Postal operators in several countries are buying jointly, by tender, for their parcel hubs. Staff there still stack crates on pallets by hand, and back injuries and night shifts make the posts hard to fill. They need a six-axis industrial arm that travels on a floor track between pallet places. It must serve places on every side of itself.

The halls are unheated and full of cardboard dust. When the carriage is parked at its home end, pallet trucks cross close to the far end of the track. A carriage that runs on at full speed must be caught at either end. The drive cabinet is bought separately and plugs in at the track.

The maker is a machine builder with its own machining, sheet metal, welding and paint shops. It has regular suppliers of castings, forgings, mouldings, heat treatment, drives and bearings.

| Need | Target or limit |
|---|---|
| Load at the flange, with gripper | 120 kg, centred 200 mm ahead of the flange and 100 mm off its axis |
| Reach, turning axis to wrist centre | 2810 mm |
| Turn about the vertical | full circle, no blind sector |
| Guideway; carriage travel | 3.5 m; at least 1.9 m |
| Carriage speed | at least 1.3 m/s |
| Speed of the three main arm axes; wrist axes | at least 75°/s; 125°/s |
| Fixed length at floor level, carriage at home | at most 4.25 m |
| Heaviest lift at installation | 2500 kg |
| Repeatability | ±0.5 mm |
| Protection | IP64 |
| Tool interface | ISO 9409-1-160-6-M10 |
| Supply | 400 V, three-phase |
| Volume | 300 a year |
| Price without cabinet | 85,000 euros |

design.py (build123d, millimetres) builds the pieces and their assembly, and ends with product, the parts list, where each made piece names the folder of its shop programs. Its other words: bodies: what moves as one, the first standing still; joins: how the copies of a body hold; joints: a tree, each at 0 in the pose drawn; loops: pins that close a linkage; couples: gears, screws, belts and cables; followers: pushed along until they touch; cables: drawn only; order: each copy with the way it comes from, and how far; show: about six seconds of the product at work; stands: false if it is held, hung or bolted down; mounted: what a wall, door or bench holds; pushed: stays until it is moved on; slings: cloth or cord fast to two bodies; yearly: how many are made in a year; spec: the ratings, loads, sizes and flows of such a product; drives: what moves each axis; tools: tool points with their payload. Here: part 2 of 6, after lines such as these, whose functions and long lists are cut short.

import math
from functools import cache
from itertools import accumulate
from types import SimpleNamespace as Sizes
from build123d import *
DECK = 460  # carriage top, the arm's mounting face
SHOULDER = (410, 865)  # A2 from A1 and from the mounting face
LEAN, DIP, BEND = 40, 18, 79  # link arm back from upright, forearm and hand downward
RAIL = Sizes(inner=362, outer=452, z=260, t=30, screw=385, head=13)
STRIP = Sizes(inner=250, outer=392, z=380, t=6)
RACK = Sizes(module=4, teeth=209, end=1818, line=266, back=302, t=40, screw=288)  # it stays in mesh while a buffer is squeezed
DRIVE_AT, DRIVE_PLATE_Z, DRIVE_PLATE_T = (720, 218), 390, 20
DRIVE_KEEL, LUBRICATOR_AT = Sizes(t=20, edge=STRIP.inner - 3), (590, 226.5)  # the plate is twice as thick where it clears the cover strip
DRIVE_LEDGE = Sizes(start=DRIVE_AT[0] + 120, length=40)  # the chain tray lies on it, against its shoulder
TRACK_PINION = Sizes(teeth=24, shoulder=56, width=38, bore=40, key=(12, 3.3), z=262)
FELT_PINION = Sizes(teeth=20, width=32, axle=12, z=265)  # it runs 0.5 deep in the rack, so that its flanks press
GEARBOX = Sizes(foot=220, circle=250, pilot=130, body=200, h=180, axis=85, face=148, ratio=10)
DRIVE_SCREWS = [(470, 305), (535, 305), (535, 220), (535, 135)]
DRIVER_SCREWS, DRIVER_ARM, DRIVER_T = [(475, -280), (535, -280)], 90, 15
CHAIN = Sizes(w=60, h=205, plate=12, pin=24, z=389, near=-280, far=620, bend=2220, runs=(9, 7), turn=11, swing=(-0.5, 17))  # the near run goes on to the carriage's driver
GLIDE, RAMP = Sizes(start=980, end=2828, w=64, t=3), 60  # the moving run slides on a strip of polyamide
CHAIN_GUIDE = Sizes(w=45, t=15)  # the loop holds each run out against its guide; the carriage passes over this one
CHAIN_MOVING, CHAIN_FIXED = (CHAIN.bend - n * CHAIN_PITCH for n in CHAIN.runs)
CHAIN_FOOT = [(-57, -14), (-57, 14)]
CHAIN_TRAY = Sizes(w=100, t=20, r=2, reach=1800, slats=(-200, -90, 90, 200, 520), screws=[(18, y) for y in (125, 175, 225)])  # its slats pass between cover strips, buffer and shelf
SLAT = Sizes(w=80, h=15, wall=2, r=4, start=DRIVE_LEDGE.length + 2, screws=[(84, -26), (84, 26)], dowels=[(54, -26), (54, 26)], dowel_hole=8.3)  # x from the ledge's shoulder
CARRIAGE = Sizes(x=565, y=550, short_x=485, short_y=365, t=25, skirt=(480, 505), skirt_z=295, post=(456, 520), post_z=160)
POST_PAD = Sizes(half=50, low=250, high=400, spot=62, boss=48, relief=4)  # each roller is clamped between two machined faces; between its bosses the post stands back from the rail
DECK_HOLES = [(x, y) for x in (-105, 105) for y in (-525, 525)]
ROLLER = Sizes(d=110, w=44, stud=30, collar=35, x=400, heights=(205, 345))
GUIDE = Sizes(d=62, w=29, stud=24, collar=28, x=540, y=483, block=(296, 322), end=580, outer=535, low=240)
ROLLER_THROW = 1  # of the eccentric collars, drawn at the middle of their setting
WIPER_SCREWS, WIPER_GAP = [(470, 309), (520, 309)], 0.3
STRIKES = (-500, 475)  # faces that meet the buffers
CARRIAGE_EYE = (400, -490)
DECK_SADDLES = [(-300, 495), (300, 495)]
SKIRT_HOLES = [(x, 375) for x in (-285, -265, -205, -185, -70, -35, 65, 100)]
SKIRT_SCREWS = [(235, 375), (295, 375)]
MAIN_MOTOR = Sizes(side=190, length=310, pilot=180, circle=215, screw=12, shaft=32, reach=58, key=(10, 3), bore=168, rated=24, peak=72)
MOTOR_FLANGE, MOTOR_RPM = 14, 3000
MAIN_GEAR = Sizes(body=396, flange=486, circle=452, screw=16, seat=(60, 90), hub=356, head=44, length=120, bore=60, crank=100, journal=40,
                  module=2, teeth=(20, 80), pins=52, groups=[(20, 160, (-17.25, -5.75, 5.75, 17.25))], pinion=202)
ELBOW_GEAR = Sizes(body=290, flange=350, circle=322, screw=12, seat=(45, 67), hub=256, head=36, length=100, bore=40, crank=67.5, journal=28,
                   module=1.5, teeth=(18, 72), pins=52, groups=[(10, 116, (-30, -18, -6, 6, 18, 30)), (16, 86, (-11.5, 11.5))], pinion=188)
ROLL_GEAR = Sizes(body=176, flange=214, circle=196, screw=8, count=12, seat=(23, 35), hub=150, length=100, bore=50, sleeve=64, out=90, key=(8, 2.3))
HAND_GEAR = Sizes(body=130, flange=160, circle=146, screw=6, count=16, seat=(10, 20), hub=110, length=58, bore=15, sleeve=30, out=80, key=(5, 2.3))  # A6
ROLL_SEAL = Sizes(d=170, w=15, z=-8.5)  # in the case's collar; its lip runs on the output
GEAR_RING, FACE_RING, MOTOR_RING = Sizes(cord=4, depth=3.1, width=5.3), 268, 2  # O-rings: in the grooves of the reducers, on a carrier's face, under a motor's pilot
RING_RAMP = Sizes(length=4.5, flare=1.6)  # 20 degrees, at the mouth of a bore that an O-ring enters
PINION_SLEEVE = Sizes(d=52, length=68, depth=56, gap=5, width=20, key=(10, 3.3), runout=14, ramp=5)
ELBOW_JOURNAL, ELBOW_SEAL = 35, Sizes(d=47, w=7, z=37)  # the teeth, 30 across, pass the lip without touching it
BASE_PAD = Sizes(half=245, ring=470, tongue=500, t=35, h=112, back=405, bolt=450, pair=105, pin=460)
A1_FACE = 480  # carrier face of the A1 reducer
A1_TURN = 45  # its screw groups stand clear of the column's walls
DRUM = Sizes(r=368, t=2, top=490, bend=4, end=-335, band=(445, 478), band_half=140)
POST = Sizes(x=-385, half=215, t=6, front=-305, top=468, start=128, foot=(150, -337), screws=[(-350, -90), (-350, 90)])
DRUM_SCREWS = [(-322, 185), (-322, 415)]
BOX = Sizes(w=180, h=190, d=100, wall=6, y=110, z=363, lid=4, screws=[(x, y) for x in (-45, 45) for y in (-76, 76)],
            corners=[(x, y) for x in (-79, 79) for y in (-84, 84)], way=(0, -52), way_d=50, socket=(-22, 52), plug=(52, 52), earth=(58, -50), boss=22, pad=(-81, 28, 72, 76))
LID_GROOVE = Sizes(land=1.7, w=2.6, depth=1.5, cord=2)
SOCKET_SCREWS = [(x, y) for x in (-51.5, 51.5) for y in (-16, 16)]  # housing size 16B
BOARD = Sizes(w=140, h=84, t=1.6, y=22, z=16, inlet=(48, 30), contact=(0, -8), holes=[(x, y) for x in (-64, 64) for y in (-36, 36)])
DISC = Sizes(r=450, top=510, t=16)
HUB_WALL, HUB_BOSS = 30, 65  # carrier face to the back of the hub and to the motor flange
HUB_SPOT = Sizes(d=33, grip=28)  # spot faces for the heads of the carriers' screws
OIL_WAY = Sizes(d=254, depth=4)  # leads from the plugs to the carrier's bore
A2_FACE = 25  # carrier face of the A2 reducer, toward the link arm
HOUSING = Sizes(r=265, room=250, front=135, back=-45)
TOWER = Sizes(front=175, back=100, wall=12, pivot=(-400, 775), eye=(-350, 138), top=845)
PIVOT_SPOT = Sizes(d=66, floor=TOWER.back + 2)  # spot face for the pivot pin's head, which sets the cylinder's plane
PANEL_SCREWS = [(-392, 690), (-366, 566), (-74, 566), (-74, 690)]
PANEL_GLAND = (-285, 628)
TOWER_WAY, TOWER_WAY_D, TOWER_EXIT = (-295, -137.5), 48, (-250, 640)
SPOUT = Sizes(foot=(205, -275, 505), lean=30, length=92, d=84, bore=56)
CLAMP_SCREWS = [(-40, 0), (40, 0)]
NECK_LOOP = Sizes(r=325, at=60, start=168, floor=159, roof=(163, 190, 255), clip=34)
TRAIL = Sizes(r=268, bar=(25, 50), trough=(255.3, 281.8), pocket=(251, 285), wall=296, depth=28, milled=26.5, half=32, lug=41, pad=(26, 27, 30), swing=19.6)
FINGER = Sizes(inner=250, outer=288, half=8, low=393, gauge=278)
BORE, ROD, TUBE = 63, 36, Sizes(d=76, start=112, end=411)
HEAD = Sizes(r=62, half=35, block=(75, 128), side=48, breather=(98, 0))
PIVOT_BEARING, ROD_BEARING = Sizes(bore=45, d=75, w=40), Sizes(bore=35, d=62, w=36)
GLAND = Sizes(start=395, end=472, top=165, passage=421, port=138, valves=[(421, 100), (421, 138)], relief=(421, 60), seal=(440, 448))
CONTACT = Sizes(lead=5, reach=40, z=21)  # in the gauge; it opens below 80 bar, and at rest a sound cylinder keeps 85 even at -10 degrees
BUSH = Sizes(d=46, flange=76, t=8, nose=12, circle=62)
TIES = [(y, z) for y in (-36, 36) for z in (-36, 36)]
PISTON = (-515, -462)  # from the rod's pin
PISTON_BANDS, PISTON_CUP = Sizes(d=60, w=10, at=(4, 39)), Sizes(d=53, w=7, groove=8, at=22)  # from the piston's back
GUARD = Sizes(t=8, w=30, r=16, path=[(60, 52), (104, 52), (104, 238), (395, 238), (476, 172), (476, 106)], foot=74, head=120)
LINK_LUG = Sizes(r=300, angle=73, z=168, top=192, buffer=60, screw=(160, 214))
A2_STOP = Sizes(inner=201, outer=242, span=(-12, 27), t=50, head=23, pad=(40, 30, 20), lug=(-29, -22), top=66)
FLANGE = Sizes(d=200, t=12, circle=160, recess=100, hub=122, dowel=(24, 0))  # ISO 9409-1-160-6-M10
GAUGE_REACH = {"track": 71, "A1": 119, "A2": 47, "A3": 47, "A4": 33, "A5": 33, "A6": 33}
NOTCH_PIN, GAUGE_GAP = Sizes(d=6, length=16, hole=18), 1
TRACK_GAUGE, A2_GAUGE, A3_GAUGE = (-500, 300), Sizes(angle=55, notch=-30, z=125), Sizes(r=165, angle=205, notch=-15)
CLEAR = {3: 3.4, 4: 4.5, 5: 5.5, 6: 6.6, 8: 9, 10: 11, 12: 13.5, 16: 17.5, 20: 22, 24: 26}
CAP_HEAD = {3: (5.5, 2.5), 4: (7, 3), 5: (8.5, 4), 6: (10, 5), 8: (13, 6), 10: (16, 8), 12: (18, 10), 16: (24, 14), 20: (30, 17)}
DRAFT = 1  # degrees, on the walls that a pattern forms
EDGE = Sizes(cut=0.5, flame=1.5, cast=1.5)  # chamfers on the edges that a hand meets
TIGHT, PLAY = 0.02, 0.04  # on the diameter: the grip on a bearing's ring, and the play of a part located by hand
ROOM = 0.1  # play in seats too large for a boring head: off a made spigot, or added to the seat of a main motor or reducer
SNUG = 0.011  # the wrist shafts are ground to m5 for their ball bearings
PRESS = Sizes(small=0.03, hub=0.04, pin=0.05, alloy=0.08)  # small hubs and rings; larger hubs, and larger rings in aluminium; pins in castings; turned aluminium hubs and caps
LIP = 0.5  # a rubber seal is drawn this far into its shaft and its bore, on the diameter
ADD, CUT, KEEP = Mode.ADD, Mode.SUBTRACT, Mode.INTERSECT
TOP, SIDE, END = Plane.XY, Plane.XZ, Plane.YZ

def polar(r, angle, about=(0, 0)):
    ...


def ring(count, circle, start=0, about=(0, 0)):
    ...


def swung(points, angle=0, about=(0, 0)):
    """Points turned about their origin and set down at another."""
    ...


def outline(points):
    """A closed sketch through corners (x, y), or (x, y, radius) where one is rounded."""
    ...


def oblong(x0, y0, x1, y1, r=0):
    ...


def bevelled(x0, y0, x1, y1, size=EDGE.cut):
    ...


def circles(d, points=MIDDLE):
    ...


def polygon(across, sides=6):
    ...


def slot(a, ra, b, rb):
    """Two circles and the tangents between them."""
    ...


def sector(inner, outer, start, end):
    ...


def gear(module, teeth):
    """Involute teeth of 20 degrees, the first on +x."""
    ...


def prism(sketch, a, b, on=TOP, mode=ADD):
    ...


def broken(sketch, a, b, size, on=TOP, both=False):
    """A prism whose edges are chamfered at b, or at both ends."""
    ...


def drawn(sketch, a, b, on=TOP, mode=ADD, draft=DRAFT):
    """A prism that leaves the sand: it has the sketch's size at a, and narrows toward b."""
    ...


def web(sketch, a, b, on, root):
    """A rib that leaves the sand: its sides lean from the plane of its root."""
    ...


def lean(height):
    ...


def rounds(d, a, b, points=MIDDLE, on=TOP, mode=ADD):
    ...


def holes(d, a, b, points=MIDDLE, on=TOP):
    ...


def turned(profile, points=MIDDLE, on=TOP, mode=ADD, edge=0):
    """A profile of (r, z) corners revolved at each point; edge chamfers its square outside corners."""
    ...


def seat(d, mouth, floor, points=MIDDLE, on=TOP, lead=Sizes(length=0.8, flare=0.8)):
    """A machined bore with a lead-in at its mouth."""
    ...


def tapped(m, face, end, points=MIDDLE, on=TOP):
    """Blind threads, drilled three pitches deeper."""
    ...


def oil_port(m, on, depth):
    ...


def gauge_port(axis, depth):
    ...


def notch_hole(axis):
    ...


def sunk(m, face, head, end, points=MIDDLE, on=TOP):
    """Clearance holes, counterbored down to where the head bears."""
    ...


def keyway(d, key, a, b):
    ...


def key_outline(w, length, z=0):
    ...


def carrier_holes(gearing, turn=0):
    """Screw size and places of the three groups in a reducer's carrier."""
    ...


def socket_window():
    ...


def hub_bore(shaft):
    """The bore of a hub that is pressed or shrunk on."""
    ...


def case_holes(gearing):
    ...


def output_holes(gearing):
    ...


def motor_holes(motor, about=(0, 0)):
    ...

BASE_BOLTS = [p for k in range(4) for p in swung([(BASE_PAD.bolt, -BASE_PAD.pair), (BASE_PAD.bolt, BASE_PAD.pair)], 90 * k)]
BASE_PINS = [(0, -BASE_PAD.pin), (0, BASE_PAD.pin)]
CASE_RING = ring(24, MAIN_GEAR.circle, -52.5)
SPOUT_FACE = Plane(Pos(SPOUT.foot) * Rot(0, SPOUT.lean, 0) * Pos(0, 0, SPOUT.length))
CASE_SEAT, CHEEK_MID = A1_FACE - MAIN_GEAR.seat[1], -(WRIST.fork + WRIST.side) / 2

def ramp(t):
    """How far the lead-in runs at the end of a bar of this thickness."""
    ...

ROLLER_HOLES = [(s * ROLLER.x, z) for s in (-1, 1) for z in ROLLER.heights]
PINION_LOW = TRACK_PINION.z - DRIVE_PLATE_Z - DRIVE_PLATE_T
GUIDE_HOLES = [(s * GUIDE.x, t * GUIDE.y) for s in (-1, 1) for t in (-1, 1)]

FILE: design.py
@cache
def carriage_casting():
    c, p, under, outer = CARRIAGE, POST_PAD, DECK - CARRIAGE.t, CARRIAGE.post[1] - POST_PAD.relief
    root = Plane((0, 0, under), z_dir=(0, 0, -1))
    quarter = [(c.x, c.short_y, 12), (c.short_x, c.y, 12)]
    with BuildPart() as part:
        drawn(outline([(s * x, t * y, r) for s, t in ((1, 1), (-1, 1), (-1, -1), (1, -1)) for x, y, r in quarter[::s * t]]), under, DECK)
        chamfer(part.edges().group_by(Axis.Z)[-1], EDGE.cast)
        for way in (-1, 1):
            prism(oblong(-c.short_x, c.skirt_z, c.short_x, under), way * c.skirt[0], way * c.skirt[1], SIDE)
            for end in (-1, 1):
                post = [(-65, c.post_z, 8), (55, c.post_z, 8), (70, 270), (85, c.skirt_z), (85, under), (-65, under)]
                prism(outline([(end * (ROLLER.x + x), *rest) for x, *rest in post]), way * (c.post[0] + p.relief), way * outer, SIDE)
                rounds(p.boss, way * c.post[0], way * outer, [(end * ROLLER.x + ROLLER_THROW, z) for z in ROLLER.heights], SIDE)
                broken(Pos(end * ROLLER.x, 0) * (oblong(-p.half, p.low, p.half, p.high, 4) + circles(p.spot, [(0, ROLLER.heights[0])])), way * outer, way * c.post[1], EDGE.cast, SIDE)
                prism(outline([(-way * outer, p.high + 2), (-way * (c.y - 4), under), (-way * outer, under)]), end * (ROLLER.x - 65), end * (ROLLER.x + 78), END)
                block = [(c.post[0], GUIDE.block[0]), (GUIDE.outer - 17, GUIDE.block[0], 3), (GUIDE.outer - 17, GUIDE.low), (GUIDE.outer, GUIDE.low, 3), (GUIDE.outer, GUIDE.block[1], 6), (c.post[0], GUIDE.block[1])]
                prism(outline([(way * y, *rest) for y, *rest in block]), end * (c.short_x + 12), end * GUIDE.end, END)
                prism(oblong(way * c.post[0], GUIDE.block[0], way * outer, GUIDE.block[1]), end * (c.short_x - 5), end * (c.short_x + 12), END)
        guide, over = STRIP.inner + GLIDE.w, STRIP.z + STRIP.t + CHAIN_GUIDE.t + 6
        arch = [(-guide - CHAIN_GUIDE.w - 30, 394), (-guide - CHAIN_GUIDE.w - 8, over, 10), (8 - guide, over, 10), (30 - guide, 394)]
        for x in (-240, 0, 240):  # cross ribs, arched over the chain's guide
            web(outline([(-c.skirt[0], under), (-c.skirt[0], 394), *arch, (-240, 394), (-150, 345, 60), (150, 345, 60), (240, 394), (c.skirt[0], 394), (c.skirt[0], under)]), x - 9, x + 9, END, root)
        for y in (-75, 75):  # long ribs
            web(oblong(STRIKES[0] + 5, 345, STRIKES[1] - 5, under), y - 9, y + 9, SIDE, root)
        for x in STRIKES:
            web(outline([(-84, 305, 15), (84, 305, 15), (92, under), (-92, under)]), x, x - math.copysign(22, x), END, root)
        drawn(circles(56, BASE_BOLTS + BASE_PINS + [CARRIAGE_EYE]), under, under - 16)
        for y0, y1 in ((105, 335), (-315, -245)):  # pads for the drive plate and the chain driver
            drawn(oblong(445, y0, 558, y1, 15), under, DRIVE_PLATE_Z + DRIVE_PLATE_T)
    return part.part


def make_carriage():
    with BuildPart() as part:
        add(carriage_casting())
        holes(24, DECK - CARRIAGE.t - 16, DECK, BASE_BOLTS[:2] + BASE_BOLTS[4:6])
        tapped(24, DECK, DECK - 36, BASE_BOLTS[2:4] + BASE_BOLTS[6:])
        holes(20, DECK - 30, DECK, BASE_PINS)
        tapped(16, DECK, DECK - 14, DECK_HOLES)
        tapped(16, DECK, DECK - 30, [CARRIAGE_EYE])
        tapped(8, DECK, DECK - 15, [p for at in DECK_SADDLES for p in swung(CLAMP_SCREWS, 90, at)])
        sunk(16, DECK, DECK - 18, DRIVE_PLATE_Z + DRIVE_PLATE_T, DRIVE_SCREWS + DRIVER_SCREWS)
        for way in (-1, 1):
            holes(ROLLER.collar, way * CARRIAGE.post[0], way * CARRIAGE.post[1], swung(ROLLER_HOLES, 0, (ROLLER_THROW, 0)), SIDE)
            tapped(6, way * GUIDE.end, way * (GUIDE.end - 12), [(s * y, z) for s in (-1, 1) for y, z in WIPER_SCREWS], END)
        holes(GUIDE.collar, *GUIDE.block, swung(GUIDE_HOLES, 0, (ROLLER_THROW, 0)))
        gauge_port("track", CARRIAGE.t)
        holes(10, *CARRIAGE.skirt, SKIRT_HOLES + SKIRT_SCREWS, SIDE)
    return part.part


def make_track_roller(roller, grip):
    """The stud runs up from z = 0; turned in its eccentric collar, it sets the preload. The roller is drawn in one with it."""
    r, stud, top = roller.d / 2, roller.stud / 2, grip + roller.stud + 5
    with BuildPart() as part:
        turned([(0, -roller.w - 4), (r, -roller.w - 4), (r, -4), (stud + 8, -4), (stud + 8, 0), (stud, 0), (stud, top), (0, top)], edge=1)
        turned([(0, 0, 0), ((roller.collar - PLAY) / 2, 0, 0), ((roller.collar - PLAY) / 2, grip - 0.5), (0, grip - 0.5)], [(ROLLER_THROW, 0)], edge=0.5)
        prism(polygon(stud * 0.9), top - 10, top, mode=CUT)
    return part.part


def make_rail_wiper():
    low, high, edge = RAIL.z - WIPER_GAP, RAIL.z + RAIL.t + WIPER_GAP, RAIL.outer + WIPER_GAP
    with BuildPart() as part:
        prism(outline([(408, GUIDE.low), (GUIDE.outer, GUIDE.low, 3), (GUIDE.outer, GUIDE.block[1], 6), (408, GUIDE.block[1]), (408, high), (edge, high), (edge, low), (408, low)]), -3, 3, END)
        holes(CLEAR[6], -3, 3, WIPER_SCREWS, END)
    return part.part


def make_drive_plate():
    k, near, far, ledge = DRIVE_KEEL, 102, 335, CHAIN.z - DRIVE_PLATE_Z
    with BuildPart() as part:
        prism(outline([(near, -k.t), (k.edge, -k.t), (k.edge, 0), (far, 0), (far, DRIVE_PLATE_T), (near, DRIVE_PLATE_T)]), 445, DRIVE_LEDGE.start, END)
        prism(oblong(near, -k.t, k.edge, ledge), DRIVE_LEDGE.start, DRIVE_LEDGE.start + DRIVE_LEDGE.length, END)
        holes(10, -k.t, ledge, swung(CHAIN_TRAY.screws, 0, (DRIVE_LEDGE.start, 0)))
        holes(GEARBOX.pilot + 2, -k.t, DRIVE_PLATE_T, [DRIVE_AT])  # room to set the mesh
        holes(12, -k.t, DRIVE_PLATE_T, [*ring(4, GEARBOX.circle, 45, DRIVE_AT), LUBRICATOR_AT])
        holes(16, -k.t, DRIVE_PLATE_T, DRIVE_SCREWS)
    return part.part


def make_rack_lubricator():  # a spring feeds grease from its cartridge through the axle into the felt pinion; it is filled through its stud
    low, r = FELT_PINION.z - DRIVE_PLATE_Z + DRIVE_KEEL.t - 0.2, FELT_PINION.axle / 2
    high = low + FELT_PINION.width + 0.4
    with BuildPart() as part:
        turned([(0, low - 3), (12, low - 3), (12, low), (r, low), (r, high), (12, high), (12, -62), (20, -62, 4), (20, 0), (6, 0), (6, 20), (0, 20)])
    return part.part


def make_felt_pinion():
    with BuildPart() as part:
        prism(gear(RACK.module, FELT_PINION.teeth), 0, FELT_PINION.width)
        holes(FELT_PINION.axle + 0.1, 0, FELT_PINION.width)
    return part.part


def driver_outline():
    near, far, end = CHAIN.near - CHAIN.w / 2, CHAIN.near + CHAIN.w / 2, round(CHAIN_MOVING) - 45
    return outline([(445, near, 5), (end, near, 5), (end, DRIVER_ARM, 10), (end - CHAIN.w, DRIVER_ARM, 10), (end - CHAIN.w, far, 20), (445, far, 5)])


def make_chain_driver():  # the spare cable is tied to its arm
    with BuildPart() as part:
        broken(driver_outline(), 0, DRIVER_T, EDGE.cut, both=True)
        holes(16, 0, DRIVER_T, DRIVER_SCREWS)
        holes(8, 0, DRIVER_T, swung(CHAIN_FOOT, 0, (CHAIN_MOVING, CHAIN.near)))
    return part.part


SLAT_SEATS = [(0, y) for y in CHAIN_TRAY.slats]
SLAT_SCREWS, SLAT_DOWELS = ([(x, y + across) for y in CHAIN_TRAY.slats for x, across in points] for points in (SLAT.screws, SLAT.dowels))


def make_tray_bar():  # its x runs across the track
    t = CHAIN_TRAY
    near, far = t.slats[0] - SLAT.w / 2, t.slats[-1] + SLAT.w / 2
    with BuildPart() as part:
        prism(oblong(-t.w, 0, 0, t.t, t.r), near, far, END)
        prism(bevelled(near, 0, far, t.t), 0, t.w, SIDE, KEEP)
        for d, points in ((CLEAR[10], t.screws), (10, SLAT_SCREWS), (8, SLAT_DOWELS)):
            seat(d, t.t, 0, swung(points, -90), lead=Sizes(length=EDGE.cut, flare=EDGE.cut))
    return part.part


def make_tray_slat():  # its top is level with glide strip and shelf, and its nose lifts the chain on to it
    s, end = SLAT, CHAIN_TRAY.reach - DRIVE_LEDGE.start
    with BuildPart() as part:
        prism(oblong(-s.w / 2, -s.h, s.w / 2, 0, s.r) - oblong(s.wall - s.w / 2, s.wall - s.h, s.w / 2 - s.wall, -s.wall, s.r - s.wall), s.start, end + ramp(s.h), END)
        prism(outline([(end, 0), (end + ramp(s.h), -s.h), (end + ramp(s.h), 0)]), -s.w, s.w, SIDE, CUT)
        sunk(10, -s.h, -s.wall, 0, s.screws)  # the heads pass the lower wall, and bear on the upper one
        holes(s.dowel_hole, -s.wall, 0, s.dowels)
    return part.part


def make_track_gearbox():
    g, half = GEARBOX, MAIN_MOTOR.side / 2
    with BuildPart() as part:
        prism(oblong(-g.foot / 2, -g.foot / 2, g.foot / 2, g.foot / 2, 15), 0, 15)
        turned([(0, -5), (g.pilot / 2, -5), (g.pilot / 2, 15), (g.body / 2, 15), (g.body / 2, g.h - 14), (g.body / 2 + 6, g.h - 14), (g.body / 2 + 6, g.h, 4), (0, g.h)])
        rounds(130, 60, g.face, [(0, g.axis)], SIDE)
        prism(oblong(-half, g.axis - half, half, g.axis + half, 15), g.face - 24, g.face, SIDE)
        holes(g.body - 24, 20, g.h - 20)
        holes(TRACK_PINION.bore + 0.1, 20, g.h - 8)
        holes(TRACK_PINION.shoulder + 0.1, -5, 20)
        holes(56.1, 60, g.face, [(0, g.axis)], SIDE)
        holes(68.1, g.face - 40.05, g.face - 29.95, [(0, g.axis)], SIDE)
        holes(MAIN_MOTOR.pilot, g.face - 5, g.face, [(0, g.axis)], SIDE)
        holes(12, g.face - 24, g.face, motor_holes(MAIN_MOTOR, (0, g.axis)), SIDE)
        holes(CLEAR[12], 0, 15, ring(4, g.circle, 45))
    return part.part


def make_track_gearbox_output():
    r, low = TRACK_PINION.bore / 2, PINION_LOW
    neck, shoulder = TRACK_PINION.shoulder / 2, low + TRACK_PINION.width
    with BuildPart() as part:
        turned([(0, low + 0.5), (r, low + 0.5), (r, shoulder), (neck, shoulder), (neck, 20.1), (36, 20.1), (36, 44), (76, 44), (76, GEARBOX.axis - 13), (r, GEARBOX.axis - 13), (r, GEARBOX.h - 9), (0, GEARBOX.h - 9)], edge=1)
        prism(key_outline(12, 34, low + 19), 0, r + 3, END)
        tapped(12, low + 0.5, low + 24)
    return part.part


def make_track_gearbox_input():
    with BuildPart() as part:
        turned([(0, -100), (12, -100), (12, -66), (28, -66), (28, -40), (34, -40), (34, -30), (28, -30), (28, -6), (0, -6)])
        holes(MAIN_MOTOR.shaft, -60, -6)
        keyway(MAIN_MOTOR.shaft, (10, 3.3), -60, -6)
    return part.part


def track_pinion_blank():
    r, w, bore = RACK.module * (TRACK_PINION.teeth / 2 + 1), TRACK_PINION.width, hub_bore(TRACK_PINION.bore) / 2
    with BuildPart() as part:
        turned([(bore, 0), (r, 0), (r, w), (bore, w)], edge=1)
    return part.part


def make_track_pinion():
    with BuildPart() as part:
        add(track_pinion_blank())
        prism(gear(RACK.module, TRACK_PINION.teeth), 0, TRACK_PINION.width, mode=KEEP)
        keyway(TRACK_PINION.bore, TRACK_PINION.key, 0, TRACK_PINION.width)
    return part.part


# ================================================================ servomotors: flange at z = 0, shaft toward -z, plugs on +x
def plug_places(motor):
    """Mouths of the power plug and the resolver plug."""
    return [(motor.side / 2 + 38, y, 0.32 * motor.length) for y in (-24, 24)]


def make_motor_housing(motor):
    half, pilot, notch = motor.side / 2, (motor.pilot - PLAY) / 2, motor.circle / math.sqrt(8) - CAP_HEAD[motor.screw][0] / 2 - 2.5
    with BuildPart() as part:
        prism(oblong(-half, -half, half, half, 10), 0, MOTOR_FLANGE)
        corner = [(half, notch - 2, 3), (notch, notch, 4), (notch - 2, half, 3)]
        prism(outline([p for k in range(4) for p in swung(corner, 90 * k)]), MOTOR_FLANGE, motor.length - 16)
        prism(outline([p for k in range(4) for p in swung([(half - 3, notch - 8, 4), (notch - 2, notch - 2, 6), (notch - 8, half - 3, 4)], 90 * k)]), motor.length - 16, motor.length)
        turned([(0, -3.5), (pilot - 0.5, -3.5), (pilot, -3), (pilot, 0), (0, 0)])
        cover_screws = [p for k in range(4) for p in swung([(notch - 12, notch - 12)], 90 * k)]
        rounds(CAP_HEAD[6][0], motor.length, motor.length + 4, cover_screws)
        prism(Sketch() + [Pos(p) * polygon(CAP_HEAD[6][1]) for p in cover_screws], motor.length + 1, motor.length + 4, mode=CUT)
        turned([(0, motor.length), (30, motor.length), (30, motor.length + 10, 4), (0, motor.length + 10)])
        prism(oblong(-46, 0.32 * motor.length - 22, 46, 0.32 * motor.length + 22, 8), half - 2, half + 10, END)
        for (x, y, z), d in zip(plug_places(motor), (32, 24)):
            rounds(d, half, x, [(y, z)], END)
        holes(motor.bore, 20, motor.length - 22)
        holes(2 * motor.shaft, 4, 20)
        holes(2 * motor.shaft, motor.length - 22, motor.length - 6)
        holes(motor.shaft + 0.2, -4, 4)
        holes(CLEAR[motor.screw], 0, MOTOR_FLANGE, motor_holes(motor))
    return part.part


def tube_piece(bore, d, a, b, edge=0):
    with BuildPart() as part:
        turned([(bore / 2, a), (d / 2, a), (d / 2, b), (bore / 2, b)], edge=edge)
    return part.part


def make_motor_stator(motor):
    a, b, r = 42, 0.56 * motor.length, motor.bore / 2
    with BuildPart() as part:
        turned([(0.6 * r, a), (0.66 * r, a), (0.66 * r, a - 18, 6), (0.92 * r, a - 18, 6), (0.92 * r, a), (r, a), (r, b), (0.92 * r, b), (0.92 * r, b + 18, 6), (0.66 * r, b + 18, 6), (0.66 * r, b), (0.6 * r, b)])
    return part.part


def make_motor_brake(motor):
    a, r = 0.68 * motor.length, motor.bore / 2
    with BuildPart() as part:
        turned([(motor.shaft / 2 + 4, a), (r, a), (r, a + 24), (0.5 * r, a + 24), (0.5 * r, a + 20), (0.8 * r, a + 20), (0.8 * r, a + 14), (motor.shaft / 2 + 4, a + 14)])
    return part.part


def make_motor_resolver(motor):
    b, r = motor.length - 22, motor.shaft / 2
    return tube_piece(2 * r + 13, 2 * r + 44, b - 16, b)


def make_motor_bearing(motor):
    return tube_piece(motor.shaft + 0.04, 2 * motor.shaft, 0, 16, 0.5)


def make_motor_rotor(motor):
    r, core, brake, end = motor.shaft / 2, 0.3 * motor.bore - 1, 0.68 * motor.length, motor.length - 22
    with BuildPart() as part:
        turned([(0, -motor.reach), (r - 1, -motor.reach), (r, 1 - motor.reach), (r, 20.05), (r + 3, 20.05), (r + 3, 42), (core, 42), (core, 0.56 * motor.length), (r, 0.56 * motor.length),
                (r, brake + 14.5), (0.38 * motor.bore, brake + 14.5), (0.38 * motor.bore, brake + 19.5), (r, brake + 19.5), (r, end - 16), (r + 6, end - 16), (r + 6, end - 0.05), (r, end - 0.05), (r, end + 15), (0, end + 15)])
        prism(key_outline(motor.key[0], motor.reach - 18, -motor.reach / 2 - 1), 0, r + motor.key[1], END)
    return part.part


# ================================================================ two-stage cycloidal reducers: carrier face at z = 0, spur gears at the far end
def ball_rows(g):
    return [(g.hub / 2 + 1.5, z) for z in (10 - g.head, 9 - g.length)]


def groove(r, z, size, mode=CUT):
    with Locations((0, 0, z)):
        Torus(r, size, mode=mode)


def pilot_ring(g):
    """Height of the O-ring on a case's pilot."""
    return -(g.seat[1] + g.length) / 2


def make_reducer_case(g, points, threaded=()):
    r, pilot, room = g.hub / 2, (g.body - PLAY) / 2, (g.head + 1, g.length - 18)
    with BuildPart() as part:
        turned([(r + 11, -12), (g.body / 2, -12), (g.body / 2, -g.seat[0]), (g.flange / 2, -g.seat[0]), (g.flange / 2, -g.seat[1]), (pilot, -g.seat[1]), (pilot, -g.length),
                (r + 8, -g.length), (r + 8, -g.length - 1.5), (r - 10, -g.length - 1.5), (r - 10, -g.length - 0.5), (r + 3, -g.length - 0.5), (r + 3, -room[1]), (r - 2, -room[1]), (r - 2, -room[0]), (r + 3, -room[0]), (r + 3, -22), (r + 11, -22)], edge=1)
        rounds(r / 18, -room[1], -room[0], ring(g.pins, 2 * r - 4))  # ring pins
        for row in ball_rows(g):
            groove(*row, 6)
        prism(circles(g.body + 1) - circles(g.body - 2 * GEAR_RING.depth), pilot_ring(g) - GEAR_RING.width / 2, pilot_ring(g) + GEAR_RING.width / 2, mode=CUT)
        holes(CLEAR[g.screw], -g.seat[1], -g.seat[0], points)
        if threaded:
            holes(g.screw, -g.seat[1], -g.seat[0], threaded)
    return part.part


def make_reducer_carrier(g):
    with BuildPart() as part:
        turned([(g.bore / 2, 0), ((g.hub - PLAY) / 2, 0), ((g.hub - PLAY) / 2, -g.head), (g.bore / 2, -g.head)], edge=1)
        rounds(0.72 * g.crank, -g.head, 17 - g.length, ring(3, 2.2 * g.crank))  # pillars
        turned([(g.bore / 2, 17 - g.length), (g.hub / 2, 17 - g.length), (g.hub / 2, -g.length), (g.bore / 2, -g.length)], edge=1)
        for row in ball_rows(g):
            groove(*row, 6.04)
        holes(g.journal + 0.06, -g.length, 0, ring(3, 2 * g.crank, 60))
        for m, points in carrier_holes(g):
            holes(m, 6 - g.head, 0, points)
        if g is MAIN_GEAR:
            prism(circles(FACE_RING + 2 * GEAR_RING.width) - circles(FACE_RING), -GEAR_RING.depth, 0, mode=CUT)
    return part.part


def make_reducer_bearing(g):  # one row of balls in its cage
    with BuildPart() as part:
        groove(g.hub / 2 + 1.5, 0, 6, ADD)
    return part.part


def make_reducer_seal(g):
    r, lip = g.hub / 2, (g.hub - LIP) / 2
    with BuildPart() as part:
        turned([(lip, -13), (r + 11, -13), (r + 11, -22), (r + 8, -22), (r + 8, -16), (r + 3, -16), (r + 3, -20), (lip, -20)])
    return part.part


def disc_width(g):
    return (g.length - 17 - g.head) / 2


def make_reducer_disc(g):  # its lobes stand clear of the pins
    r, w = g.hub / 2 * 35 / 36 - 4.5, disc_width(g)
    with BuildPart() as part:
        rounds(2 * r, 0.6, w - 0.6)
        holes(g.hub / 30, 0, w, ring(g.pins - 1, 2 * r + 2))
        holes(g.bore + 6, 0, w)
        holes(0.72 * g.crank + 5, 0, w, ring(3, 2.2 * g.crank))
        holes(g.journal + 16.2, 0, w, ring(3, 2 * g.crank, 60))
    return part.part

def make_reducer_crank(g):
    w = disc_width(g)
    with BuildPart() as part:
        rounds(g.journal, -g.length - 22, -6)
        for k, way in enumerate((1, -1)):
            rounds(g.journal + 8, -g.head - k * w - 0.1, -g.head - (k + 1) * w + 0.1, [(2 * way, 0)])
        prism(gear(g.module, g.teeth[1]), -g.length - 20, -g.length - 3)
    return part.part


def pinion_blank(g, journal=0):
    """z = 0 is the motor's flange; a journal carries a lip seal, and a cone leads the lip onto it."""
    s, end = PINION_SLEEVE, -PINION_SLEEVE.gap - g.pinion
    lead = end + s.width + s.runout
    tip, neck, bore = g.module * (g.teeth[0] / 2 + 1), math.floor(g.module * (g.teeth[0] - 2.5) - 0.2) / 2, hub_bore(MAIN_MOTOR.shaft) / 2
    shank = [(journal / 2, -s.gap - s.length), (journal / 2, lead + s.ramp), (journal / 2 - 1.5, lead), (neck, lead)] if journal else [(neck, -s.gap - s.length)]
    with BuildPart() as part:
        turned([(0, -s.gap - s.depth), (bore, -s.gap - s.depth), (bore, -s.gap), (s.d / 2, -s.gap), (s.d / 2, -s.gap - s.length), *shank, (neck, end + s.width, 0), (tip, end + s.width, 0), (tip, end), (0, end)], edge=0.8)
    return part.part


def make_pinion(g, journal=0):
    s, end = PINION_SLEEVE, -PINION_SLEEVE.gap - g.pinion
    with BuildPart() as part:
        add(pinion_blank(g, journal))
        prism(circles(s.d) - gear(g.module, g.teeth[0]), end, end + s.width, mode=CUT)
        keyway(MAIN_MOTOR.shaft, s.key, -s.gap - 47, -s.gap)
        holes(13, 10, s.d, [(0, -s.gap - 48)], END)  # the keyway runs out here
    return part.part


def make_main_pinion():
    return make_pinion(MAIN_GEAR)


def make_elbow_pinion():
    return make_pinion(ELBOW_GEAR, ELBOW_JOURNAL)


# ================================================================ one-stage wrist reducers: output face at z = 0
def roller_row(g, grow=0):
    r, z = g.hub / 2 + 0.25, -0.32 * g.length
    return [(r - 5 - grow, z), (r, z + 5 + grow), (r + 5 + grow, z), (r, z - 5 - grow)]


def make_wrist_reducer_case(g):
    collar, inner, pilot = min(8, g.seat[0] - 4), g.hub / 2 + 0.5, (g.body - PLAY) / 2
    with BuildPart() as part:
        turned([(inner, -collar), (g.body / 2, -collar), (g.body / 2, -g.seat[0]), (g.flange / 2, -g.seat[0]), (g.flange / 2, -g.seat[1]), (pilot, -g.seat[1]), (pilot, -g.length),
                (g.sleeve / 2 + 0.04, -g.length), (g.sleeve / 2 + 0.04, 8 - g.length), (inner, 8 - g.length)], edge=0.8)
        turned(roller_row(g, 0.05), mode=CUT)
        holes(10, -g.length, 8 - g.length, ring(6, g.hub - 12, 30))  # the housing's oil comes in here
        if g is ROLL_GEAR:
            holes(ROLL_SEAL.d, 0, ROLL_SEAL.z - ROLL_SEAL.w)
        holes(CLEAR[g.screw], -g.seat[1], -g.seat[0], case_holes(g))
    return part.part


def make_wrist_reducer_output(g):
    with BuildPart() as part:
        turned([(g.sleeve / 2 + 0.04, 0), ((g.hub - PLAY) / 2, 0), ((g.hub - PLAY) / 2, -g.length / 2), (g.sleeve / 2 + 0.04, -g.length / 2)], edge=0.8)
        turned(roller_row(g))  # crossed rollers
        rounds(g.hub / 12, -g.length / 2, 10 - g.length, ring(8, 0.72 * g.hub))
        holes(10, -22, 0, output_holes(g))
        if g is HAND_GEAR:
            seat(8 + PRESS.pin, 0, -9, [FLANGE.dowel])  # the tool flange's dowel slides in
    return part.part


def make_wrist_reducer_disc(g):
    with BuildPart() as part:
        turned([(g.sleeve / 2 + 6.1, -g.length / 2), (g.hub / 2 - 1, -g.length / 2), (g.hub / 2 - 1, 9 - g.length), (g.sleeve / 2 + 6.1, 9 - g.length)])
        holes(g.hub / 12 + 2, -g.length, 0, ring(8, 0.72 * g.hub))
    return part.part


def make_wrist_reducer_input(g):
    bore = g.bore + SNUG + PLAY  # each shaft slides in by hand, and drives by its key
    with BuildPart() as part:
        turned([(bore / 2, -3), (g.sleeve / 2, -3), (g.sleeve / 2, -g.length), (bore / 2, -g.length)], edge=0.5)
        prism(circles(g.sleeve + 10, [(1, 0)]) - circles(g.bore + 2), 8.1 - g.length, -g.length / 2 - 0.1)
        keyway(g.bore, g.key, -g.length, 0)
    return part.part


# ================================================================ base
BASE_DRAIN = Plane((250, 0, 338), x_dir=(0, 1, 0), z_dir=(1, 0, 0))
FLOOR_CLIP = polar(NECK_LOOP.r, NECK_LOOP.floor)


@cache
def base_casting():
    p = BASE_PAD
    corner = math.sqrt(p.ring**2 - p.half**2)
    with BuildPart() as part:
        for turn in range(0, 360, 90):
            on = TOP.rotated((0, 0, turn))
            drawn(outline([(300, -p.half + 20), (corner, -p.half, 14), (442, -160), (442, 160), (corner, p.half, 14), (300, p.half - 20)]), 0, p.h, on)
            drawn(outline([(p.back, -130, 14), (460, -175), (460, 175), (p.back, 130, 14)]), p.h, p.t, on, CUT)
            drawn(outline([(430, -170), (p.tongue - 12, -132, 12), (p.tongue, 0, 400), (p.tongue - 12, 132, 12), (430, 170)]), 0, p.t, on)
            for way in (-1, 1):  # the pads are hollow from below
                drawn(outline([(280, way * 8), (388, way * 8, 8), (388, way * 142, 8), (410, way * 170, 8), (388, way * 226, 8), (280, way * 205)]), 0, p.h - 17, on, CUT)
        turned([(p.ring - 42, 0), (p.ring, 0), (p.ring - 1, 28, 6), (p.ring - 41, 28, 6)])
        turned([(0, 316), (206, 316, 12), (206, 150, 40), (280, p.h - 17, 30), (DRUM.r + 4, p.h - 17), (DRUM.r + 4, p.h), (285, p.h, 30), (222, 160, 40), (222, 325, 20), (246, 350, 8),
                (246, CASE_SEAT), (190, CASE_SEAT), (190, 330, 6), (0, 330)])
        rounds(40, -50, 0, on=BASE_DRAIN)
        # trough of the trailing stop, and the seat of the A1 notch opposite
        prism(sector(236, TRAIL.wall, -90 - TRAIL.lug, TRAIL.lug - 90), CASE_SEAT - TRAIL.depth - 14, CASE_SEAT)
        prism(sector(*TRAIL.trough, -90 - TRAIL.half, TRAIL.half - 90), CASE_SEAT - TRAIL.depth, CASE_SEAT, mode=CUT)
        for span in ((TRAIL.milled, TRAIL.half), (-TRAIL.half, -TRAIL.milled)):  # pockets for the pads, where the cutter runs out
            prism(sector(*TRAIL.pocket, *[angle - 90 for angle in span]), CASE_SEAT - TRAIL.depth, CASE_SEAT, mode=CUT)
        prism(outline([(236, CASE_SEAT - 40), (FINGER.gauge + 12, CASE_SEAT - 24), (FINGER.gauge + 12, CASE_SEAT), (236, CASE_SEAT)]), -12, 12, END)
        seat(MAIN_GEAR.body + ROOM, CASE_SEAT, A1_FACE - MAIN_GEAR.length - 2, lead=RING_RAMP)
    return part.part


def make_base():
    with BuildPart() as part:
        add(base_casting())
        holes(CLEAR[24], 0, BASE_PAD.t, BASE_BOLTS)
        holes(20.2, 0, BASE_PAD.t, BASE_PINS)
        tapped(16, CASE_SEAT, CASE_SEAT - 28, CASE_RING)
        holes(10, BASE_PAD.h - 17, BASE_PAD.h, POST.screws)
        oil_port(16, BASE_DRAIN, 65)  # drain
        tapped(6, BASE_PAD.h, BASE_PAD.h - 10, [FLOOR_CLIP])
        notch_hole("A1")
    return part.part


def make_trailing_stop():  # the column's disc keeps it in its trough
    w, length = TRAIL.bar
    with BuildPart() as part:
        prism(oblong(-length / 2, -w / 2, length / 2, w / 2), 0, DISC.top - DISC.t - 2 - CASE_SEAT + TRAIL.depth)
    return part.part


def make_stop_pad(w, h, t):
    with BuildPart() as part:
        prism(oblong(-w / 2, -h / 2, w / 2, h / 2, 2), 0, t)
    return part.part


def make_conduit_clip():
    """Snap-in holder for a 48 mm conduit that runs along x, on one screw."""
    with BuildPart() as part:
        prism(oblong(-29, 0, 29, NECK_LOOP.clip + 19, 4), -12, 12, END)
        prism(circles(49, [(0, NECK_LOOP.clip)]) + oblong(-20, NECK_LOOP.clip, 20, 60), -12, 12, END, CUT)
        sunk(6, 12, 3, 0)
    return part.part


def make_rear_post():
    p, t = POST, POST.t
    back, inside = p.x, p.x + t
    with BuildPart() as part:
        prism(outline([(p.front, -p.half), (p.front, t - p.half), (inside, t - p.half, t), (inside, p.half - t, t), (p.front, p.half - t), (p.front, p.half), (back, p.half, 2 * t), (back, -p.half, 2 * t)]), p.start, p.top)
        prism(outline([(back, p.start), (back, BASE_PAD.h, 2 * t), (p.foot[1], BASE_PAD.h), (p.foot[1], BASE_PAD.h + t), (inside, BASE_PAD.h + t, t), (inside, p.start)]), -p.foot[0], p.foot[0], SIDE)
        holes(CLEAR[10], BASE_PAD.h, BASE_PAD.h + t, p.screws)
        holes(6, -p.half, p.half, DRUM_SCREWS, SIDE)
        for way in (-1, 1):
            holes(6, back, inside, swung(BOX.screws, 0, (way * BOX.y, BOX.z)), END)
            holes(BOX.way_d, back, inside, [(way * BOX.y, BOX.z - way * BOX.way[1])], END)
    return part.part


DRUM_HALF = 180 - math.degrees(math.asin((POST.half + DRUM.t + DRUM.bend) / (DRUM.r + DRUM.bend)))


def make_drum_cover():
    """With its four screws out it springs open, and is drawn off forward."""
    d = DRUM
    with BuildPart() as part:
        prism(sector(d.r - d.t, d.r, -DRUM_HALF, DRUM_HALF), BASE_PAD.h, d.top)
        for way in (-1, 1):
            x, y = polar(d.r + d.bend, way * DRUM_HALF)
            prism(Pos(x, y) * sector(d.bend, d.bend + d.t, *sorted((-way * 90, way * (DRUM_HALF - 180)))), BASE_PAD.h, d.top)
            prism(oblong(d.end, way * POST.half, x, way * (POST.half + d.t)), BASE_PAD.h, d.top)
        holes(CLEAR[6], -POST.half - d.t, POST.half + d.t, DRUM_SCREWS, SIDE)
    return part.part


def make_drum_band():
    with BuildPart() as part:
        revolve(SIDE.rotated((0, 0, -DRUM.band_half)) * oblong(DRUM.r, DRUM.band[0], DRUM.r + DRUM.t, DRUM.band[1], EDGE.cut), Axis.Z, 2 * DRUM.band_half)
    return part.part


@cache
def junction_box_casting():
    b, x, y = BOX, BOX.w / 2, BOX.h / 2
    with BuildPart() as part:
        drawn(oblong(-x, -y, x, y, 11), b.d, 0)
        fillet(part.edges().group_by(Axis.Z)[0], 3)
        prism(oblong(*b.pad, 4), x - 4, x, END)  # square seat for the sockets
        drawn(oblong(b.wall - x, b.wall - y, x - b.wall, y - b.wall, 5), b.d, b.wall, mode=CUT)
        rounds(17, b.wall, b.d, b.corners)
        rounds(32, x - 13, x - 1, [b.plug], END)
        rounds(16, b.wall, b.boss, [b.earth])
        rounds(10, b.wall, BOARD.z, swung(BOARD.holes, 0, (0, BOARD.y)))
        holes(b.way_d, 0, b.wall, [b.way])
        prism(Pos(b.socket) * socket_window(), x - b.wall - 2, x, END, CUT)
    return part.part


def lid_groove(out):
    """The box's room, grown outward: the groove passes inside the lid's screws."""
    x, y = BOX.w / 2 - BOX.wall, BOX.h / 2 - BOX.wall
    with BuildSketch() as sketch:
        add(oblong(-x, -y, x, y) - circles(18, BOX.corners))
        offset(sketch.faces().sort_by(SortBy.AREA)[-1], out, mode=Mode.REPLACE)
    return sketch.sketch


def make_junction_box():
    with BuildPart() as part:
        add(junction_box_casting())
        prism(lid_groove(LID_GROOVE.land + LID_GROOVE.w) - lid_groove(LID_GROOVE.land), BOX.d - LID_GROOVE.depth, BOX.d, mode=CUT)
        tapped(6, BOX.boss, BOX.boss - 12, [BOX.earth])
        holes(CLEAR[6], 0, BOX.wall, BOX.screws)
        tapped(5, BOX.d, BOX.d - 12, BOX.corners)
        tapped(3, BOARD.z, BOARD.z - 8, swung(BOARD.holes, 0, (0, BOARD.y)))
        holes(4, BOX.w / 2 - BOX.wall - 2, BOX.w / 2, swung(SOCKET_SCREWS, 0, BOX.socket), END)
        holes(20, BOX.w / 2 - 13, BOX.w / 2, [BOX.plug], END)
    return part.part


def make_box_lid():
    with BuildPart() as part:
        prism(oblong(-BOX.w / 2, -BOX.h / 2, BOX.w / 2, BOX.h / 2, 11), 0, BOX.lid)
        holes(CLEAR[5], 0, BOX.lid, BOX.corners)
    return part.part


def make_lid_seal():
    path = lid_groove(LID_GROOVE.land + LID_GROOVE.w / 2).face().outer_wire()
    with BuildPart() as part:
        sweep(Plane(path @ 0, z_dir=path % 0) * circles(LID_GROOVE.cord), path)
    return part.part


def make_cable_entry(hole, wall, leads):
    """A split rubber insert that grips each lead; its flange lies on z = wall."""
    r = hole / 2
    with BuildPart() as part:
        turned([(0, -3), (r, -3), (r + 1.2, 0), (r, 0), (r, wall), (r + 4, wall), (r + 4, wall + 3), (0, wall + 3)])
        for place, d in leads:
            holes(d, -3, wall + 3, [place])
    return part.part


def entry_places(signal):
    return ring(6, 22 if signal else 30)


def make_earth_lug():
    with BuildPart() as part:
        prism(slot((0, 0), 6, (14, 0), 3), 0, 1)
        rounds(6, 10, 20, [(0, 3)], END)
        holes(6.4, 0, 1)
    return part.part


def make_resolver_board():
    with BuildPart() as part:
        prism(oblong(-BOARD.w / 2, -BOARD.h / 2, BOARD.w / 2, BOARD.h / 2), 0, BOARD.t)
        holes(3.2, 0, BOARD.t, BOARD.holes)
    return part.part


def make_power_socket(height, levers=2):
    """Low on a wall that it passes through, tall where the cables enter at its side."""
    with BuildPart() as part:
        prism(oblong(-56.5, -21.5, 56.5, 21.5, 4), 0, 4)
        prism(oblong(-46.5, -20, 46.5, 20, 5), 4, height)
        prism(oblong(-18, -23, 18, 23 * (levers - 1), 3), height - 16, height - 6)  # locking lever
        prism(oblong(-41, -14, 41, 14, 3), height - 6, height, mode=CUT)
        holes(CLEAR[4], 0, 4, SOCKET_SCREWS)
    return part.part


def make_power_plug():
    with BuildPart() as part:
        prism(outline([(-46.5, 28), (46.5, 28), (46.5, 74, 10), (-46.5, 74, 10)]), -20, 20, SIDE)
        prism(oblong(-40, -13, 40, 13, 3), 22, 28)
    return part.part


def make_signal_plug():
    with BuildPart() as part:
        turned([(0, 12), (9.4, 12), (9.4, 22), (14, 22), (14, 36), (11, 38), (11, 55), (0, 55)], edge=0.8)
    return part.part


def make_signal_socket():
    with BuildPart() as part:
        turned([(0, -12), (10, -12), (10, 0), (12, 0), (12, 22), (9.5, 22), (9.5, 12), (0, 12)])
        prism(polygon(26), 0, 5)
    return part.part


# ================================================================ rotating column
COLUMN_EYES = [(TOWER.eye[0], -TOWER.eye[1], TOWER.top), (SHOULDER[0], -40, SHOULDER[1] + HOUSING.r + 6)]
RANGE_HOLES = [polar(DISC.r - 46, way * angle) for way in (-1, 1) for angle in (68, 80, 100, 114, 128)]  # for the stops that limit A1
STOP_ANGLE = 90 + LEAN + LINK_LUG.angle + 15
ROOF_CLIPS = [polar(NECK_LOOP.r, angle) for angle in NECK_LOOP.roof]
SERVICE_HOLES = ring(12, MAIN_GEAR.circle, 15, SHOULDER)  # a key reaches the A2 case screws through these
A1_FILL, A2_PLUGS = (-115, 0), ring(2, 230, 90, SHOULDER)


@cache
def column_casting():
    h, t, top, (sx, sz) = HOUSING, TOWER, DISC.top, SHOULDER
    low, hub, boss = top - DISC.t, MAIN_GEAR.hub / 2, MAIN_MOTOR.side / 2 + 3
    with BuildPart() as part:
        turned([(0, A1_FACE - 7), (hub + 18, A1_FACE - 7), (hub + 24, low, 8), (DISC.r - 16, low, 5), (DISC.r - 14, A1_FACE), (DISC.r - 0.5, A1_FACE, 3), (DISC.r, low), (DISC.r - 0.5, top, 9), (0, top)])
        drawn(sector(DISC.r - 14.2, DISC.r - 0.5, -104, -78), A1_FACE + 4, A1_FACE - 9)  # cam for a stop that narrows the range of A1, which is an option
        drawn(sector(FINGER.inner, FINGER.outer, 90 - FINGER.half, 90 + FINGER.half), FINGER.low, low, draft=-DRAFT)  # pushes the trailing stop
        drawn(sector(DISC.r - 62, DISC.r - 30, -135, -62) + sector(DISC.r - 62, DISC.r - 30, 62, 135), top, top + 8)
        turned([(186, top), (262, top), (226, 575, 60), (200, 622, 6), (186, 622, 5)])
        prism(oblong(-400, -t.back, 170, 300), top + 30, 640, mode=CUT)  # the collar stands on the near side only
        prism(oblong(-400, -300, -56, -t.back), top + 38, 640, mode=CUT)
        # shoulder housing on its pedestal
        prism(outline([(170, top - 4), (425, top - 4), polar(h.r, -48, SHOULDER), SHOULDER, polar(h.r, 172, SHOULDER), (170, 760, 80)]), h.back, h.front, SIDE)
        turned([(0, h.back), (h.r, h.back, 12), (h.r, h.front, 5), (0, h.front)], [SHOULDER], SIDE)
        for angle, tip in ((A2_GAUGE.angle, MAIN_GEAR.flange / 2 + GAUGE_GAP + GAUGE_REACH["A2"]), (-28, h.r + 22)):
            prism(outline(swung([(h.r - 8, -20), (tip, -13), (tip, 13), (h.r - 8, 20)], angle, SHOULDER)), 105, h.front, SIDE)
        # tail: cable box, pivot tower and the wall that ties it to the shoulder
        prism(outline([(-378, top - 4), (-56, top - 4), (-56, 712), (-120, 812, 30), (-300, 812, 30), (-322, t.top - 6), (-462, t.top - 6, 55), (-462, 730, 50), (-420, 706)]), t.back, t.front, SIDE)
        prism(outline([(-100, top - 4), (200, top - 4), (200, 900), (150, 900), (90, 812, 60), (-100, 812)]), 104, 118, SIDE)
        prism(outline(swung([(h.r - 6, 0), (372, 0), (372, 16, 5), (h.r - 6, 34)], STOP_ANGLE, SHOULDER)), 104, 194, SIDE)
        prism(outline([(-388, 680, 12), (-362, top + 2, 12), (-82, top + 2, 12), (-82, 700, 12), (-128, 798, 12), (-325, 798, 12), (-335, 700, 12)]), t.back + t.wall, t.front - t.wall, SIDE, CUT)
        prism(outline([(-372, 676, 10), (-352, 580, 10), (-90, 580, 10), (-90, 676, 10)]), t.back + t.wall, t.front, SIDE, CUT)
        holes(84, t.back, t.back + t.wall, [TOWER_EXIT], SIDE)
        rounds(20, t.front - 22, t.front, PANEL_SCREWS, SIDE)
        holes(TOWER_WAY_D, low - 1, top + 4, [TOWER_WAY])
        for x, y, z in COLUMN_EYES:
            rounds(44, z - 22, z, [(x, y)])
        # conduit spout
        rounds(SPOUT.d, -SPOUT.length - 12, 0, on=SPOUT_FACE)
        prism(slot(CLAMP_SCREWS[0], 14, CLAMP_SCREWS[1], 14), -24, 0, SPOUT_FACE)
        holes(SPOUT.bore, -SPOUT.length - 45, 0, on=SPOUT_FACE)
        prism(circles(200, [SPOUT.foot[:2]]) & circles(2 * DISC.r - 44), low - 40, low, mode=CUT)
        # rooms
        prism(outline([(186, top + 2, 10), (418, top + 2, 10), (520, 620), (410, 865), (186, 740)]) - circles(2 * h.r, [SHOULDER]), h.back + 14, h.front - 14, SIDE, CUT)
        prism(outline([(338, 540, 10), (402, 540, 10), (452, 590, 6), (338, 592, 10)]), h.back, h.front, SIDE, CUT)
        prism(outline([(200, 540, 14), (300, 540, 14), (300, 600, 14), (200, 670, 14)]), h.back, h.back + 14, SIDE, CUT)
        turned([(0, A2_FACE + 7), (hub + 18, A2_FACE + 7), (hub + 22, A2_FACE - 10, 4), (h.room, A2_FACE - 10, 10), (h.room, h.front), (0, h.front)], [SHOULDER], SIDE, CUT)
        turned([(0, A2_FACE - HUB_WALL), (h.room - 4, A2_FACE - HUB_WALL, 14), (h.room, h.back), (0, h.back)], [SHOULDER], SIDE, CUT)
        prism(Pos(SHOULDER) * sector(A2_STOP.inner + 2, h.room + 4, *A2_STOP.lug), A2_FACE - 12, A2_STOP.top, SIDE)  # ends A2's forward swing
        # both hubs: pilot for the carrier, boss and pilot for the motor
        for on, at, face, way in ((TOP, (0, 0), A1_FACE, 1), (SIDE, SHOULDER, A2_FACE, -1)):
            motor = face + way * HUB_BOSS
            prism(oblong(at[0] - boss, at[1] - boss, at[0] + boss, at[1] + boss, 22), face + way * HUB_WALL, motor, on)
            seat(MAIN_GEAR.hub + ROOM, face - way * 7, face, [at], on)
            seat(MAIN_MOTOR.pilot + ROOM, motor, motor - way * 5, [at], on)
            turned([(0, face), (OIL_WAY.d / 2, face), (OIL_WAY.d / 2 - 2, face + way * OIL_WAY.depth), (40, face + way * OIL_WAY.depth), (40, face + way * 24), (80, face + way * 34, 8), (80, motor), (0, motor)], [at], on, CUT)
        seat(50, t.back, t.front, [t.pivot], SIDE)
    return part.part


def make_column():
    with BuildPart() as part:
        add(column_casting())
        for on, at, face, way, turn in ((TOP, (0, 0), A1_FACE, 1, A1_TURN), (SIDE, SHOULDER, A2_FACE, -1, 0)):
            points = swung(carrier_holes(MAIN_GEAR, turn)[0][1], 0, at)
            holes(HUB_SPOT.d, face + way * HUB_WALL, face + way * HUB_SPOT.grip, points, on)
            holes(CLEAR[20], face + way * HUB_WALL, face, points, on)
            tapped(12, face + way * HUB_BOSS, face + way * (HUB_BOSS - 22), motor_holes(MAIN_MOTOR, at), on)
        holes(PIVOT_SPOT.d, TOWER.back, PIVOT_SPOT.floor, [TOWER.pivot], SIDE)
        seat(50, PIVOT_SPOT.floor, TOWER.front, [TOWER.pivot], SIDE)
        holes(10, DISC.top - DISC.t, DISC.top + 8, RANGE_HOLES)
        holes(16, A1_FACE, DISC.top, [A1_FILL])  # oil fillers and the A2 drain
        holes(16, A2_FACE - HUB_WALL, A2_FACE, A2_PLUGS, SIDE)
        holes(CLEAR[16], A2_FACE - HUB_WALL, A2_FACE, SERVICE_HOLES, SIDE)
        tapped(6, TOWER.front, TOWER.front - 12, PANEL_SCREWS, SIDE)
        tapped(8, 0, -14, CLAMP_SCREWS, SPOUT_FACE)
        gauge_port("A2", GAUGE_REACH["A2"] - 4)
        gauge_port("A1", DISC.top - FINGER.low)
        tapped(6, DISC.top - DISC.t, DISC.top - DISC.t + 10, ROOF_CLIPS)
        for x, y, z in COLUMN_EYES:
            tapped(16, z, z - 30, [(x, y)])
    return part.part


def make_column_panel():
    with BuildPart() as part:
        prism(outline([(-408, 703, 5), (-377, 553, 5), (-60, 553, 5), (-60, 703, 5)]), 0, 3)
        holes(CLEAR[6], 0, 3, PANEL_SCREWS)
        holes(72, 0, 3, [PANEL_GLAND])
        prism(slot((-112, 566), 6, (-112, 574), 6), 0, 3, mode=CUT)
    return part.part


def make_panel_grommet():
    with BuildPart() as part:
        turned([(0, -6), (39, -6), (39, -3), (36, -3), (36, 0), (48, 0), (48, 12, 5), (33, 12, 4), (33, -3), (0, -3)])
        holes(CONTACT.lead, -6, -3)
    return part.part


def make_conduit_clamp():
    """Split holder for a 48 mm conduit; the conduit runs along z."""
    with BuildPart() as part:
        prism(slot((-42, 0), 13, (42, 0), 13), 0, 12)
        turned([(24.5, 0), (36, 0), (36, 12), (31, 12), (31, 22), (33, 22), (33, 30), (24.5, 30)], edge=0.8)
        holes(49, 0, 30)
        sunk(8, 30, 12, 0, CLAMP_SCREWS)
    return part.part


def make_conduit_saddle():
    """Holder for a 48 mm conduit, or with an insert for cables, running along x."""
    with BuildPart() as part:
        prism(oblong(-16, -50, 16, 50, 6), 0, 12)
        rounds(62, -16, 16, [(0, 31)], END)
        holes(49, -16, 16, [(0, 31)], END)
        holes(CLEAR[8], 0, 12, swung(CLAMP_SCREWS, 90))
    return part.part


# ================================================================ counterbalance
@cache
def cylinder_head_casting():
    h = HEAD
    with BuildPart() as part:
        for way in (-1, 1):
            drawn(oblong(h.block[0], -h.side, h.block[1] + 2, h.side), 0, way * h.side)
        fillet([e for e in part.edges().filter_by(Axis.X) if abs(e.center().Z) > 1], 8)
        split(bisect_by=END.offset(h.block[1]), keep=Keep.BOTTOM)
        turned([(0, -h.half), (h.r - lean(h.half), -h.half, 6), (h.r, 0), (h.r - lean(h.half), h.half, 6), (0, h.half)])
        for way in (-1, 1):
            drawn(oblong(30, -h.side, h.block[0] + 5, h.side), 0, way * (h.half - 4))
        seat(PIVOT_BEARING.d - TIGHT, h.half, -PIVOT_BEARING.w / 2)
        holes(68, -h.half, -PIVOT_BEARING.w / 2)
        seat(TUBE.d, h.block[1], TUBE.start, on=END)
    return part.part


def make_cylinder_head():
    with BuildPart() as part:
        add(cylinder_head_casting())
        tapped(12, HEAD.block[1], HEAD.block[1] - 28, TIES, END)
        tapped(12, HEAD.side, HEAD.side - 14, [HEAD.breather])  # vents the room behind the piston
        holes(7, -4, HEAD.side - 14, [HEAD.breather])
        holes(7, HEAD.breather[0], TUBE.start, on=END)
        tapped(8, -HEAD.side, 15 - HEAD.side, [(GUARD.foot, 0)], SIDE)
    return part.part


def make_cylinder_tube():
    r, end = (TUBE.d - PLAY) / 2, TUBE.end - TUBE.start
    with BuildPart() as part:
        turned([(BORE / 2, 0), (r, 0), (r, end - 10, 0), (r - 2.4, end - 10), (r - 2.4, end - 6), (r, end - 6, 0), (r, end), (BORE / 2, end)], edge=1)
    return part.part


def make_gland_block():
    g, side = GLAND, HEAD.side
    with BuildPart() as part:
        broken(oblong(-side, -side, g.top, side, 8), g.start, g.end, EDGE.cut, END, both=True)
        seat(TUBE.d, g.start, TUBE.end, on=END)
        holes(56, TUBE.end, 430, on=END)
        holes(ROD + 2, 430, g.seal[0], on=END)
        seat(BUSH.d, g.end, g.seal[0], on=END)
        tapped(6, g.end, g.end - 11, ring(4, BUSH.circle), END)
        holes(CLEAR[12], g.start, g.end, TIES, END)
        tapped(16, -g.top, 14 - g.top, [(g.passage, 0)], SIDE)
        holes(14, 14 - g.top, -20, [(g.passage, 0)], SIDE)  # oil passage to the accumulator
        holes(20, g.start, g.start + 17, [(g.port, 0)], END)
        holes(17.5, g.start + 17, g.passage + 4, [(g.port, 0)], END)
        for point in [*g.valves, g.relief, (g.passage, 0)]:
            tapped(12, side, side - 14, [point])
            holes(7, 0, side - 14, [point])
        tapped(8, g.end, g.end - 15, [(GUARD.head, 0)], END)
    return part.part


def make_rod_bush():  # it guides the rod and holds its seal against 8 kN of oil
    b, r, back = BUSH, (BUSH.d - PLAY) / 2, GLAND.seal[1] - GLAND.end
    with BuildPart() as part:
        turned([(ROD / 2, back), (r, back), (r, 0), (b.flange / 2, 0), (b.flange / 2, b.t), (b.d / 2, b.t), (b.d / 2, b.t + b.nose), (ROD / 2, b.t + b.nose)], edge=0.8)
        holes(CLEAR[6], 0, b.t, ring(4, b.circle))
    return part.part


def piston_grooves():
    """Diameter, start and end of the grooves for the first guide band, the seal and the second band."""
    (back, front), cup = [(PISTON_BANDS.d, PISTON[0] + z, PISTON[0] + z + PISTON_BANDS.w + 0.1) for z in PISTON_BANDS.at], PISTON[0] + PISTON_CUP.at
    return back, (PISTON_CUP.d, cup, cup + PISTON_CUP.groove), front
